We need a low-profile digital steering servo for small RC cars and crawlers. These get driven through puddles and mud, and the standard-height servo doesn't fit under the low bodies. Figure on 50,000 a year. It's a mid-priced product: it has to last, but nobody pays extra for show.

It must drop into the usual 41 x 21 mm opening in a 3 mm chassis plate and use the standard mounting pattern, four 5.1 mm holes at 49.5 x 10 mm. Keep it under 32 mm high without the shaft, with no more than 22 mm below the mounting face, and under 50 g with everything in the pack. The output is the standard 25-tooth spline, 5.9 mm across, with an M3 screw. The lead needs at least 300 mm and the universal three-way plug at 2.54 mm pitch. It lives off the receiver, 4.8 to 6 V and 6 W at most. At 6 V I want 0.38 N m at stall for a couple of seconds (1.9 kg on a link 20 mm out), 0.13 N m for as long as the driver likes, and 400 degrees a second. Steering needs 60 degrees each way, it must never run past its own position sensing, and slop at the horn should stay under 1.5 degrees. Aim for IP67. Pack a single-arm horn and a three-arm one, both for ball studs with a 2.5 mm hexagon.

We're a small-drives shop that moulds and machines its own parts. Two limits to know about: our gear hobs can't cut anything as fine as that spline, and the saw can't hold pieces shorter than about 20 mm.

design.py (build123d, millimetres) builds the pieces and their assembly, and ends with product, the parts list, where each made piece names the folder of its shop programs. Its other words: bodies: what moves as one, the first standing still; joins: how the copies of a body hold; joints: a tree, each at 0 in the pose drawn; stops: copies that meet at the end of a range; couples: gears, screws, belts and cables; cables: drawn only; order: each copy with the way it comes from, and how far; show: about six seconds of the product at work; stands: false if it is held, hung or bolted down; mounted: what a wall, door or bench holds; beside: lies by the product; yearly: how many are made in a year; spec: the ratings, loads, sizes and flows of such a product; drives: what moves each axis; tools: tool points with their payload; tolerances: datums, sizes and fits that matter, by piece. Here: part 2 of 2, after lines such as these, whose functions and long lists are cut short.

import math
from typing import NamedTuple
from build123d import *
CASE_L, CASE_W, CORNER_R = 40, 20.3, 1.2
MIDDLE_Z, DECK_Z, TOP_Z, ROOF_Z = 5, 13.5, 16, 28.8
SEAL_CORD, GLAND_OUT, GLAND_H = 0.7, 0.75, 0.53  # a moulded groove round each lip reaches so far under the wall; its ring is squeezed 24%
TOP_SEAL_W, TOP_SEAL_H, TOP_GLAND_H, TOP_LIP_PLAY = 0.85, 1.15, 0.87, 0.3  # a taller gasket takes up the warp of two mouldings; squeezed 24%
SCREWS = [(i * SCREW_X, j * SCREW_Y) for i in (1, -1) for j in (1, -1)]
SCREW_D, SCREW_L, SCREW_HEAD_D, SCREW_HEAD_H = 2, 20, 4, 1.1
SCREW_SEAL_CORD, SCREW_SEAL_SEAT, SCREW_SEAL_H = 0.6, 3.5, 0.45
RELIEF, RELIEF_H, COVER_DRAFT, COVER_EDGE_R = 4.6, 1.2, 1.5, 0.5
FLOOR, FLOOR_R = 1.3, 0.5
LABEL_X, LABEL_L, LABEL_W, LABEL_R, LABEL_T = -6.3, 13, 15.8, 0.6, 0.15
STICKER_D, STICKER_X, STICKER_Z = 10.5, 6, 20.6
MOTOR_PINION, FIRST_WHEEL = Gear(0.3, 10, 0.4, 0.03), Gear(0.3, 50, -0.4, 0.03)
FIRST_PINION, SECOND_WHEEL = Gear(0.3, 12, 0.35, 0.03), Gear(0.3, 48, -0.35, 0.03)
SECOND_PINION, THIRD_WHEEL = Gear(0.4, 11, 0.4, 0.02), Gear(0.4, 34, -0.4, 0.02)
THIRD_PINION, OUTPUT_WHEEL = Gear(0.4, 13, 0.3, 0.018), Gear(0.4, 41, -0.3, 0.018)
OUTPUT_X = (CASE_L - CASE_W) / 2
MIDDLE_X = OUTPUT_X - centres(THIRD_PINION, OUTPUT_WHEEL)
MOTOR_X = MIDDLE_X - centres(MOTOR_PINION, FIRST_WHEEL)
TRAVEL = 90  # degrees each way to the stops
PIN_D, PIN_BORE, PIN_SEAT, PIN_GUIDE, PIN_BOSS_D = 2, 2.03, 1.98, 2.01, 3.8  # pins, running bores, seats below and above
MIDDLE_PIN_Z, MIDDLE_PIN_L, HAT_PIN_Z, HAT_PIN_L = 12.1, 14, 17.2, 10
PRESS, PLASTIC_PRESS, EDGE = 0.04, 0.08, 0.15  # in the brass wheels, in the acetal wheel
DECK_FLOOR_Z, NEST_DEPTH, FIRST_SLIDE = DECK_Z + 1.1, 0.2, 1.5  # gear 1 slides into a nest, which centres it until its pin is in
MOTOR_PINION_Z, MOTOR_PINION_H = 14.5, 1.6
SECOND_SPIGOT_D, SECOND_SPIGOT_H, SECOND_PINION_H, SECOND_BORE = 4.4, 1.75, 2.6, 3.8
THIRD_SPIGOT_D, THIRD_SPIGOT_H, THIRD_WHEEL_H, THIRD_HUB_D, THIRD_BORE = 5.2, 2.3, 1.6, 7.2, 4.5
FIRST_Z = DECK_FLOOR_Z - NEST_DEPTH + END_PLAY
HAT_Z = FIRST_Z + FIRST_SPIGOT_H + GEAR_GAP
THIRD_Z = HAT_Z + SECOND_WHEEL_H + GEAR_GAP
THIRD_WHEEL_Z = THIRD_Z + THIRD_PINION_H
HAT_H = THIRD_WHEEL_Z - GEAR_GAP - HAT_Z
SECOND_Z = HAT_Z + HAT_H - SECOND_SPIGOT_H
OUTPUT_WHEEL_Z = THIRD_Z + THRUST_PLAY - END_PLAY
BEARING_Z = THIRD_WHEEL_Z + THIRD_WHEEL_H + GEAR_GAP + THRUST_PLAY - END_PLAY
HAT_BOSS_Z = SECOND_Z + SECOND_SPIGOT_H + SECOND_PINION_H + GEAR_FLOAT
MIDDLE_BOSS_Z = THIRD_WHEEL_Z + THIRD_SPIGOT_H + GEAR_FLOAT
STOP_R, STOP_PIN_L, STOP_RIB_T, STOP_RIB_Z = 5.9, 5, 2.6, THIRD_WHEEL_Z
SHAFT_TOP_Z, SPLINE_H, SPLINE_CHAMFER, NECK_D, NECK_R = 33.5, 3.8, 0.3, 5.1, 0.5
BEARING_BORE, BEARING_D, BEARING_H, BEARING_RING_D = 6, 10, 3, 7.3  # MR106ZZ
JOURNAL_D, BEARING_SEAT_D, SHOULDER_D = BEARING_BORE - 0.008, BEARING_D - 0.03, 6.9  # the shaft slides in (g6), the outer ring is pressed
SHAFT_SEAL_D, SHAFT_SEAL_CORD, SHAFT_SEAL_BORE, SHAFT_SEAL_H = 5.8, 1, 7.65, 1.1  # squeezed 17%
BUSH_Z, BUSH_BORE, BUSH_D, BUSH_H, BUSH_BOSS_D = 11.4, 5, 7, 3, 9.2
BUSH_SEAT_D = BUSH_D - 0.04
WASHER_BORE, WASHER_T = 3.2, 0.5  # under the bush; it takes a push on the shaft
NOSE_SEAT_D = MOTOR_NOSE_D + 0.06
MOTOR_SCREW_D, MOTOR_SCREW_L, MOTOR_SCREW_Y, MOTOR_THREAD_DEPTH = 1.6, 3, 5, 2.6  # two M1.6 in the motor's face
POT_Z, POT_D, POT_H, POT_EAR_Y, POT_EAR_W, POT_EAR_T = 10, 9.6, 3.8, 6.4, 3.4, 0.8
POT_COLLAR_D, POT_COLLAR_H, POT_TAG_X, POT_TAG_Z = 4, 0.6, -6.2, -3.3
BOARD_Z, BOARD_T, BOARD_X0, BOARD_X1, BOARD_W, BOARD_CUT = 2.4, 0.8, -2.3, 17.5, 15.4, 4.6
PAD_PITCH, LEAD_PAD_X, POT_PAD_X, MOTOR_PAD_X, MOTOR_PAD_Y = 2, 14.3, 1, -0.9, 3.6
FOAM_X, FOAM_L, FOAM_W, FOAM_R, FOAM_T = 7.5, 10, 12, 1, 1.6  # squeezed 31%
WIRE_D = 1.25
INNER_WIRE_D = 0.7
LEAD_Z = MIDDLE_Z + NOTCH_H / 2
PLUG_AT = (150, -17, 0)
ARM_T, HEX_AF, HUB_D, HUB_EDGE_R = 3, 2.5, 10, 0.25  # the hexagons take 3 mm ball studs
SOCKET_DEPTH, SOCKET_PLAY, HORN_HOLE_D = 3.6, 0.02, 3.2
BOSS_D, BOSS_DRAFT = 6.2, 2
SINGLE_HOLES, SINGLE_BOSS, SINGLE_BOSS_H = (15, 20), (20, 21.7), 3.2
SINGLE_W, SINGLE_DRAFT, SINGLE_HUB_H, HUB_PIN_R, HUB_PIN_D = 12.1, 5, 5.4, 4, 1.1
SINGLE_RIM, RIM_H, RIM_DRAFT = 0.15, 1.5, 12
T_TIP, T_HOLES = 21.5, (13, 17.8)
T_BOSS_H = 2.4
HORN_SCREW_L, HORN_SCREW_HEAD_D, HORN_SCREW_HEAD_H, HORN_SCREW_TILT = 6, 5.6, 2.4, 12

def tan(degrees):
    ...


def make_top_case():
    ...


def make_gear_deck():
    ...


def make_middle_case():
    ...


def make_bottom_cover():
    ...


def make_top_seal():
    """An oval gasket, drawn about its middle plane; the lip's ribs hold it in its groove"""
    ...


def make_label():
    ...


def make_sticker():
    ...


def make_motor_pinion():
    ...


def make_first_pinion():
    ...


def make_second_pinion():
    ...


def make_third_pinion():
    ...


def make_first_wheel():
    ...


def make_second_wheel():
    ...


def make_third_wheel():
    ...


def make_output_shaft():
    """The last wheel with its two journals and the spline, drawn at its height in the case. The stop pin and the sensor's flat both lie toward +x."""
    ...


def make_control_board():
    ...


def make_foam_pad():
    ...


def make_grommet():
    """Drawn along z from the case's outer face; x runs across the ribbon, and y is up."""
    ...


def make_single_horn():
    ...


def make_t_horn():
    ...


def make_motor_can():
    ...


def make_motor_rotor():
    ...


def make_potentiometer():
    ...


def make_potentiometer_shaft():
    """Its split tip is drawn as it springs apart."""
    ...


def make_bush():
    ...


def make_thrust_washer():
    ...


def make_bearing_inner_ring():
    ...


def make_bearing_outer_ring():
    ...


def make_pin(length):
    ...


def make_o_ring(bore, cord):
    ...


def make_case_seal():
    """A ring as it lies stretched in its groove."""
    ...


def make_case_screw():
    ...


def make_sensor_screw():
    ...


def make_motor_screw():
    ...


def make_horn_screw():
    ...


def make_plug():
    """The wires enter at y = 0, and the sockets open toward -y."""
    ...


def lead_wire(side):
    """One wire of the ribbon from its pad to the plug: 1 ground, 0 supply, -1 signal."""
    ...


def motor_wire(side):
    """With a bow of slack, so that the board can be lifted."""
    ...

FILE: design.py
def sensor_wire(side):
    """With a loop of slack, so that the board can be lifted."""
    return [["case", [OUTPUT_X + POT_TAG_X, side * PAD_PITCH, POT_Z + POT_TAG_Z], [0, 0, 1]],
            ["case", [POT_PAD_X, side * PAD_PITCH, POT_Z + 0.5], [-1, 0, 0]],
            ["case", [POT_PAD_X - 2.8, side * PAD_PITCH, POT_Z - 2.3], [0, 0, -1]],
            ["case", [POT_PAD_X, side * PAD_PITCH, BOARD_Z + BOARD_T], [0.7, 0, -1]]]


def horn_lying(x, y, turn, heel, boss_r, boss_h):
    tilt = math.atan2(boss_h, heel + boss_r - BOSS_D / 2 + boss_h * tan(BOSS_DRAFT))
    return Pos(x, y, heel * math.sin(tilt)) * Rot(0, 0, turn) * Rot(0, -math.degrees(tilt), 0)


if __name__ == "__main__":
    case_seal, screw_seal = make_case_seal(), make_o_ring(SCREW_D, SCREW_SEAL_CORD)
    case_screw, sensor_screw, motor_screw = make_case_screw(), make_sensor_screw(), make_motor_screw()
    assembly = Compound(children=[
        Location((0, 0, 0)) * make_middle_case(),  # Middle case-1
        Location((0, 0, 0)) * make_gear_deck(),  # Gear deck-1
        Location((0, 0, 0)) * make_top_case(),  # Top case-1
        Location((0, 0, 0)) * make_bottom_cover(),  # Bottom cover-1
        *[Location((0, 0, z)) * case_seal for z in (MIDDLE_Z - GLAND_H / 2, DECK_Z + GLAND_H / 2)],  # Case seal
        Location((0, 0, TOP_Z - TOP_GLAND_H / 2)) * make_top_seal(),  # Top seal-1
        *[Location((x, y, RELIEF_H), (180, 0, 0)) * case_screw for x, y in SCREWS],  # Case screw
        *[Location((x, y, RELIEF_H + SCREW_SEAL_H / 2)) * screw_seal for x, y in SCREWS],  # Screw seal
        Location((MOTOR_X, 0, DECK_Z)) * make_motor_can(),  # Motor-1
        Location((MOTOR_X, 0, DECK_Z)) * make_motor_rotor(),  # Motor rotor-1
        *[Location((MOTOR_X, side * MOTOR_SCREW_Y, DECK_FLOOR_Z)) * motor_screw for side in (1, -1)],  # Motor screw
        Location((MOTOR_X, 0, MOTOR_PINION_Z)) * make_motor_pinion(),  # Motor pinion-1
        Location((MIDDLE_X, 0, MIDDLE_PIN_Z)) * make_pin(MIDDLE_PIN_L),  # Middle pin-1
        Location((MOTOR_X, 0, HAT_PIN_Z)) * make_pin(HAT_PIN_L),  # Second gear pin-1
        Location((MIDDLE_X, 0, FIRST_Z), (0, 0, 180 / FIRST_WHEEL.teeth)) * make_first_wheel(),  # First wheel-1
        Location((MIDDLE_X, 0, FIRST_Z), (0, 0, 180 / FIRST_PINION.teeth)) * make_first_pinion(),  # First pinion-1
        Location((MOTOR_X, 0, HAT_Z)) * make_second_wheel(),  # Second wheel-1
        Location((MOTOR_X, 0, SECOND_Z)) * make_second_pinion(),  # Second pinion-1
        Location((MIDDLE_X, 0, THIRD_WHEEL_Z), (0, 0, 180 / THIRD_WHEEL.teeth)) * make_third_wheel(),  # Third wheel-1
        Location((MIDDLE_X, 0, THIRD_WHEEL_Z + THIRD_SPIGOT_H), (180, 0, 0)) * make_third_pinion(),  # Third pinion-1
        Location((OUTPUT_X, 0, 0)) * make_output_shaft(),  # Output shaft-1
        Location((OUTPUT_X + STOP_R, 0, OUTPUT_WHEEL_Z)) * make_pin(STOP_PIN_L),  # Stop pin-1
        Location((OUTPUT_X, 0, BUSH_Z - WASHER_T)) * make_thrust_washer(),  # Thrust washer-1
        Location((OUTPUT_X, 0, BUSH_Z)) * make_bush(),  # Lower bush-1
        Location((OUTPUT_X, 0, BEARING_Z)) * make_bearing_inner_ring(),  # Bearing inner ring-1
        Location((OUTPUT_X, 0, BEARING_Z)) * make_bearing_outer_ring(),  # Bearing outer ring-1
        Location((OUTPUT_X, 0, BEARING_Z + BEARING_H + SHAFT_SEAL_H / 2)) * make_o_ring(SHAFT_SEAL_D, SHAFT_SEAL_CORD),  # Shaft seal-1
        Location((OUTPUT_X, 0, POT_Z)) * make_potentiometer(),  # Potentiometer-1
        Location((OUTPUT_X, 0, POT_Z)) * make_potentiometer_shaft(),  # Potentiometer shaft-1
        *[Location((OUTPUT_X, side * POT_EAR_Y, POT_Z - POT_EAR_T), (180, 0, 0)) * sensor_screw for side in (1, -1)],  # Sensor screw
        Location((0, 0, BOARD_Z)) * make_control_board(),  # Control board-1
        Location((FOAM_X, 0, FLOOR)) * make_foam_pad(),  # Foam pad-1
        Location(Plane((CASE_L / 2, 0, LEAD_Z), (0, 1, 0), (1, 0, 0))) * make_grommet(),  # Cable grommet-1
        Location(PLUG_AT, (0, 0, 180)) * make_plug(),  # Plug-1
        Location((LABEL_X, 0, ROOF_Z - LABEL_T)) * make_label(),  # Label-1
        Location((STICKER_X, -CASE_W / 2, STICKER_Z), (90, 0, 0)) * make_sticker(),  # Sticker-1
        horn_lying(-17, -35.8, -90, SINGLE_W / 2 + SINGLE_RIM, SINGLE_BOSS[0], SINGLE_BOSS_H) * make_single_horn(),  # Single horn-1
        horn_lying(18.4, -43.4, 90, T_TIP, T_HOLES[0], T_BOSS_H) * Rot(0, 0, -90) * make_t_horn(),  # T horn-1
        Location((-2.1, -60.1, HORN_SCREW_HEAD_D / 2 * math.cos(math.radians(HORN_SCREW_TILT))), (0, HORN_SCREW_TILT - 90, 0)) * make_horn_screw(),  # Horn screw-1
    ])

NYLON = {"material": "PA6-GF30", "finish": "#26272a plastic"}
BRASS = {"material": "brass C360", "finish": "brass"}
STEEL = {"material": "alloy steel 42CrMo4", "finish": "blackened steel"}  # 48 HRC; phosphated, to hold the grease and keep rust off
RUBBER = {"material": "rubber NBR", "finish": "black rubber"}
MOTOR = "coreless DC motor 14 x 11, knurled shaft 1.5, two M1.6 in its face, 6 V, 14400 rpm, stall 3.8 mNm at 1 A"
SENSOR = "servo potentiometer 5k linear, 220 deg, flatted split shaft 3"
BEARING = "ball bearing MR106ZZ 6 x 10 x 3"
ABOVE, BELOW = [0, 0, 1], [0, 0, -1]
MIDDLE_ZONE, HAT_ZONE, STUB_ZONE = 0.1, 0.115, 0.02  # positions: the pins' seats from the output's, and a wheel's seat on its pinion
PIN_BAND, SEAT_BAND, STUB_BAND = [-0.035, 0.035], [-0.05, 0.05], [-0.02, 0.02]  # sizes: pin seats, larger seats, stub teeth as hardened


def feature(x, z, d, size, **more):
    """A round face on the upright axis at x, with its tolerances."""
    return {"at": [x, 0, z], "d": d, "size": size, **more}


product = {
    "name": "Low-profile waterproof digital servo",
    "yearly": 50000,
    "pieces": {
        "Top case": {"folder": "top_case", **NYLON},
        "Gear deck": {"folder": "gear_deck", **NYLON},
        "Middle case": {"folder": "middle_case", "material": "aluminium 6063-T6", "finish": "satin silver anodised aluminium"},
        "Bottom cover": {"folder": "bottom_cover", **NYLON},
        "Motor pinion": {"folder": "motor_pinion", **BRASS},
        "First wheel": {"folder": "first_wheel", "material": "acetal (POM)", "finish": "white plastic"},
        "First pinion": {"folder": "first_pinion", **BRASS},
        "Second wheel": {"folder": "second_wheel", **BRASS},
        "Second pinion": {"folder": "second_pinion", **STEEL},
        "Third wheel": {"folder": "third_wheel", **BRASS},
        "Third pinion": {"folder": "third_pinion", **STEEL},
        "Output shaft": {"folder": "output_shaft", **BRASS},
        "Control board": {"folder": "control_board", "material": "FR4", "finish": "green"},
        "Foam pad": {"folder": "foam_pad", "material": "foam", "finish": "dark grey foam"},
        "Cable grommet": {"folder": "cable_grommet", **RUBBER},
        "Top seal": {"folder": "top_seal", **RUBBER},
        "Label": {"folder": "label", "material": "PET", "finish": "#161618 plastic"},
        "Sticker": {"folder": "sticker", "material": "PET", "finish": "white plastic"},
        "Single horn": {"folder": "single_horn", "material": "acetal (POM)", "finish": "#26272a plastic"},
        "T horn": {"folder": "t_horn", "material": "acetal (POM)", "finish": "#33363b plastic"},
        "Motor": {"bought": MOTOR, "material": "steel", "finish": "nickel", "grams": 7.8,
                  "threads": [{"male": False, "d": MOTOR_SCREW_D, "pitch": 0.35, "from": [0, side * MOTOR_SCREW_Y, 0], "to": [0, side * MOTOR_SCREW_Y, -MOTOR_THREAD_DEPTH]}
                              for side in (1, -1)]},
        "Motor rotor": {"bought": MOTOR, "material": "stainless steel", "finish": "steel", "grams": 0.18},  # its shaft only
        "Potentiometer": {"bought": SENSOR, "material": "PBT", "finish": "black plastic", "grams": 0.6},
        "Potentiometer shaft": {"bought": SENSOR, "material": "acetal (POM)", "finish": "black plastic", "grams": 0.1},
        "Bearing inner ring": {"bought": BEARING, "material": "bearing steel 100Cr6", "finish": "steel", "grams": 0.25},
        "Bearing outer ring": {"bought": BEARING, "material": "bearing steel 100Cr6", "finish": "steel", "grams": 0.45},  # with balls and shields
        "Lower bush": {"bought": "plain bush 5 x 7 x 3, plastic", "material": "acetal (POM)", "finish": "white plastic", "grams": 0.08},
        "Thrust washer": {"bought": "NYLON M3"},
        "Middle pin": {"bought": "hardened ground pin 2 h6 x 14, steel", "material": "hardened steel", "finish": "steel", "grams": 0.34},
        "Second gear pin": {"bought": "hardened ground pin 2 h6 x 10, steel", "material": "hardened steel", "finish": "steel", "grams": 0.24},
        "Stop pin": {"bought": "hardened dowel pin 2 m6 x 5, steel, ISO 8734", "material": "hardened steel", "finish": "steel", "grams": 0.12},
        "Case seal": {"bought": "NBR O-ring, cord 0.7, 98 round", **RUBBER, "grams": 0.05},
        "Shaft seal": {"bought": "ORING 5.8x1", **RUBBER},
        "Screw seal": {"bought": "ORING 2x0.6", **RUBBER},
        "Case screw": {"bought": "thread-forming screw for plastics 2 x 20, low pan head, cross recess", "material": "stainless steel 304", "finish": "steel", "grams": 0.45,
                       "threads": [{"male": True, "d": SCREW_D, "pitch": -0.7, "from": [0, 0, -SCREW_L / 2], "to": [0, 0, -SCREW_L]}]},
        "Sensor screw": {"bought": "TAPPING 1.4x4"},
        "Motor screw": {"bought": "ISO7045 M1.6x3"},
        "Horn screw": {"bought": "ISO7045 M3x6", "finish": "nickel"},
        "Plug": {"bought": "universal servo plug for power and signal, 3 sockets at 2.54, 6 V 3 A", "material": "PA6", "finish": "black plastic", "grams": 0.4},
    },
    "bodies": {
        "case": [],
        "output": ["Output shaft-1", "Stop pin-1", "Bearing inner ring-1", "Potentiometer shaft-1"],
        "gear 3": ["Third wheel-1", "Third pinion-1"],
        "gear 2": ["Second wheel-1", "Second pinion-1"],
        "gear 1": ["First wheel-1", "First pinion-1"],
        "rotor": ["Motor rotor-1", "Motor pinion-1"],
    },
    "joins": [
        ["Motor pinion-1", "Motor rotor-1", "press"],
        ["First pinion-1", "First wheel-1", "press"],
        ["Second pinion-1", "Second wheel-1", "press"],
        ["Third pinion-1", "Third wheel-1", "press"],
        ["Stop pin-1", "Output shaft-1", "press"],
        ["Potentiometer shaft-1", "Output shaft-1", "press"],  # by the spring of its tip: no play, and it slides endwise at a few newtons
        # The bearing lies between the top case's shoulder and the shaft's; a push on the shaft goes into the thrust washer
        ["Bearing outer ring-1", "Top case-1", "press"],
        # Pushed by hand into moulded seats that end on a floor; the top case's blind seats keep the pins in, and the shaft's collar the bush
        ["Lower bush-1", "Gear deck-1", "press"],
        ["Middle pin-1", "Gear deck-1", "press"],
        ["Second gear pin-1", "Gear deck-1", "press"],
        ["Foam pad-1", "Bottom cover-1", "glue"],
        ["Label-1", "Top case-1", "glue"],
        ["Sticker-1", "Top case-1", "glue"],
    ],
    "joints": [
        {"name": "output", "type": "hinge", "on": "case", "moves": "output", "at": [OUTPUT_X, 0, BEARING_Z], "axis": ABOVE, "range": [-TRAVEL, TRAVEL]},
        {"name": "gear 3", "type": "hinge", "on": "case", "moves": "gear 3", "at": [MIDDLE_X, 0, THIRD_Z + 2], "axis": ABOVE},
        {"name": "gear 2", "type": "hinge", "on": "case", "moves": "gear 2", "at": [MOTOR_X, 0, SECOND_Z + 2], "axis": ABOVE},
        {"name": "gear 1", "type": "hinge", "on": "case", "moves": "gear 1", "at": [MIDDLE_X, 0, FIRST_Z + 2], "axis": ABOVE},
        {"name": "rotor", "type": "hinge", "on": "case", "moves": "rotor", "at": [MOTOR_X, 0, DECK_Z], "axis": ABOVE},
    ],
    "couples": [
        {"follows": "gear 3", "drive": "output", "ratio": -OUTPUT_WHEEL.teeth / THIRD_PINION.teeth, "between": ["Third pinion-1", "Output shaft-1"]},
        {"follows": "gear 2", "drive": "gear 3", "ratio": -THIRD_WHEEL.teeth / SECOND_PINION.teeth, "between": ["Second pinion-1", "Third wheel-1"]},
        {"follows": "gear 1", "drive": "gear 2", "ratio": -SECOND_WHEEL.teeth / FIRST_PINION.teeth, "between": ["First pinion-1", "Second wheel-1"]},
        {"follows": "rotor", "drive": "gear 1", "ratio": -FIRST_WHEEL.teeth / MOTOR_PINION.teeth, "between": ["Motor pinion-1", "First wheel-1"]},
    ],
    "stops": [{"joint": "output", "at": at, "between": ["Stop pin-1", "Top case-1"]} for at in (-TRAVEL, TRAVEL)],
    # Stall: 3.8 mN m x 195 x 0.6, less 3% in bridge and lead and 0.012 at the seal, is 0.42 N m at 6 V and 0.33 at 4.8 V; a third of it steadily.
    # Speed: 14400 rpm / 195 is 443 deg/s without drag.
    "drives": [{"joint": "output", "by": ["Motor-1", "Motor rotor-1"], "rated": 0.13, "peak": 0.38, "speed": 400, "brake": False}],
    # A servo is sold by its stall torque: 3.8 kg cm is a link's pull at the outer hole of the single horn once that is fitted.
    # It holds that for seconds, and 0.66 kg for good
    "tools": [{"on": "Output shaft-1", "at": [OUTPUT_X + SINGLE_HOLES[1], 0, SHAFT_TOP_Z + SINGLE_HUB_H - SOCKET_DEPTH + ARM_T], "payload_kg": 1.9}],
    # Rails: VM, 4.8 to 6 V from the receiver, 1 A at stall, by the red and black wires to J1; 3.3 V, 10 mA, from the regulator U2.
    # Motor: MOSFET H-bridge Q1 to Q4 (4 A), two wires from J2. Potentiometer: 3.3 V, ground and the ADC of U1, three wires from J3.
    # U1 works the motor's current out from its duty and the output's speed, holds it to 1 A in a reversal, and cuts it to a third (0.7 W) after 2 s of stall.
    # Command: the white wire to J1 and the timer input of U1, which R7 holds low. There is no brake or stop button: cutting VM frees the output.
    "cables": [
        {"d": WIRE_D, "finish": "black plastic", "through": lead_wire(1)},
        {"d": WIRE_D, "finish": "#e0303a plastic", "through": lead_wire(0)},
        {"d": WIRE_D, "finish": "white plastic", "through": lead_wire(-1)},
        {"d": INNER_WIRE_D, "finish": "orange plastic", "through": motor_wire(1)},
        {"d": INNER_WIRE_D, "finish": "brown plastic", "through": motor_wire(-1)},
        {"d": INNER_WIRE_D, "finish": "green plastic", "through": sensor_wire(1)},
        {"d": INNER_WIRE_D, "finish": "yellow plastic", "through": sensor_wire(0)},
        {"d": INNER_WIRE_D, "finish": "red plastic", "through": sensor_wire(-1)},
    ],

    # The gears are greased, and the motor's cradle gets heat paste. The lead comes with its plug on; its parted wires are drawn through
    # the grommet. All wires are soldered, and the board is varnished, before it goes on its posts. These are no steps here
    "order": [
        {"put": ["Gear deck-1"]},
        {"put": ["Thrust washer-1"], "from": ABOVE, "travel": 10},
        {"put": ["Lower bush-1"], "from": ABOVE, "travel": 10},
        {"put": ["Potentiometer-1", "Potentiometer shaft-1"], "from": BELOW, "travel": 25},
        {"put": ["Sensor screw-1", "Sensor screw-2"], "from": BELOW, "travel": 15},
        {"group": "motor", "steps": [{"put": ["Motor-1", "Motor rotor-1"]}, {"put": ["Motor pinion-1"], "from": ABOVE, "travel": 5}]},
        {"put": ["@motor"], "from": BELOW, "travel": 20},
        {"put": ["Motor screw-1", "Motor screw-2"], "from": ABOVE, "travel": 10},
        {"group": "gear 1", "steps": [{"put": ["First wheel-1"]}, {"put": ["First pinion-1"], "from": ABOVE, "travel": 5}]},
        {"put": ["@gear 1"], "path": [[0, 0, NEST_DEPTH], [FIRST_SLIDE, 0, 0], [0, 0, 15]]},
        {"put": ["Middle pin-1", "Second gear pin-1"], "from": ABOVE, "travel": 15},
        {"group": "gear 2", "steps": [{"put": ["Second wheel-1"]}, {"put": ["Second pinion-1"], "from": ABOVE, "travel": 5}]},
        {"put": ["@gear 2"], "from": ABOVE, "travel": 15},
        {"group": "output", "steps": [{"put": ["Output shaft-1"]}, {"put": ["Stop pin-1"], "from": ABOVE, "travel": 15}]},
        {"put": ["@output"], "from": ABOVE, "travel": 15},
        {"group": "gear 3", "steps": [{"put": ["Third wheel-1"]}, {"put": ["Third pinion-1"], "from": BELOW, "travel": 5}]},
        {"put": ["@gear 3"], "from": ABOVE, "travel": 20},
        {"put": ["Top seal-1"], "from": ABOVE, "travel": 20},
        # The bearing is pressed home on the bench, by its outer ring, and shuts the shaft seal in; the top case then goes on without force
        {"group": "top", "steps": [
            {"put": ["Top case-1"]},
            {"put": ["Shaft seal-1"], "from": BELOW, "travel": 15},
            {"put": ["Bearing inner ring-1", "Bearing outer ring-1"], "from": BELOW, "travel": 15}]},
        {"put": ["@top"], "from": ABOVE, "travel": 20},
        {"put": ["Case seal-2"], "from": BELOW, "travel": 15},
        {"put": ["Middle case-1"], "from": BELOW, "travel": 15},
        {"put": ["Control board-1"], "from": BELOW, "travel": 10},
        {"put": ["Cable grommet-1"], "from": BELOW, "travel": 10},
        {"group": "cover", "steps": [{"put": ["Bottom cover-1"]}, {"put": ["Foam pad-1", "Case seal-1"], "from": ABOVE, "travel": 8}]},
        {"put": ["@cover"], "from": BELOW, "travel": 10},
        {"put": [f"Screw seal-{k}" for k in (1, 2, 3, 4)], "from": BELOW, "travel": 5},
        {"put": [f"Case screw-{k}" for k in (1, 2, 3, 4)], "from": BELOW, "travel": 25},
        {"put": ["Label-1"], "from": ABOVE, "travel": 8},
        {"put": ["Sticker-1"], "from": [0, -1, 0], "travel": 5},
        {"put": ["Plug-1", "Horn screw-1"], "from": ABOVE, "travel": 15},
        {"put": ["Single horn-1", "T horn-1"], "from": ABOVE, "travel": 15},
    ],
    "show": [
        {"move": {"output": 45}, "seconds": 0.8},
        {"move": {"output": -45}, "seconds": 1.2},
        {"move": {"output": TRAVEL}, "seconds": 1.4},
        {"move": {"output": -TRAVEL}, "seconds": 1.7},
        {"move": {"output": 0}, "seconds": 0.9},
    ],
    # The moulds' core pins are corrected from the first articles until the seats lie in these bands
    "tolerances": {
        "Gear deck": {"features": [feature(OUTPUT_X, BUSH_Z + 1, BUSH_SEAT_D, SEAT_BAND),
                                   feature(MIDDLE_X, MIDDLE_PIN_Z + 1, PIN_SEAT, PIN_BAND, position=MIDDLE_ZONE),
                                   feature(MOTOR_X, HAT_PIN_Z + 1, PIN_SEAT, PIN_BAND, position=HAT_ZONE),
                                   feature(MOTOR_X, DECK_Z + 0.5, NOSE_SEAT_D, SEAT_BAND)]},
        "Top case": {"features": [feature(OUTPUT_X, BEARING_Z + 1, BEARING_SEAT_D, SEAT_BAND),
                                  feature(MIDDLE_X, MIDDLE_BOSS_Z + 1, PIN_GUIDE, PIN_BAND, position=MIDDLE_ZONE),
                                  feature(MOTOR_X, HAT_BOSS_Z + 1, PIN_GUIDE, PIN_BAND, position=HAT_ZONE)]},
        "Second pinion": {"features": [feature(0, 1, SECOND_SPIGOT_D, STUB_BAND, position=STUB_ZONE)]},
        "Third pinion": {"features": [feature(0, 1, THIRD_SPIGOT_D, STUB_BAND, position=STUB_ZONE)]},
        "Second wheel": {"features": [feature(0, HAT_H - 1, SECOND_SPIGOT_D - PRESS, "H8", position=STUB_ZONE)]},
        "Third wheel": {"features": [feature(0, 1, THIRD_SPIGOT_D - PRESS, "H8", position=STUB_ZONE)]},
    },
    "stands": False, "mounted": ["Top case-1"],  # in use it is screwed down by its tabs
    "beside": ["Single horn-1", "T horn-1", "Horn screw-1"],
    "spec": {
        "grams": 43,  # 38 for the servo, and an estimated 5 for the two horns and their screw
        "volts": 6, "watts": 6,
        "ip": 67,
        "mates": [["Output shaft-1", "M3"]],
        "loads": [{"joint": "output", "newton_metres": 0.38},
                  {"on": "Output shaft-1", "newtons": 19, "way": [0, 1, 0], "at": [OUTPUT_X, 0, SHAFT_TOP_Z]}],
    },
}
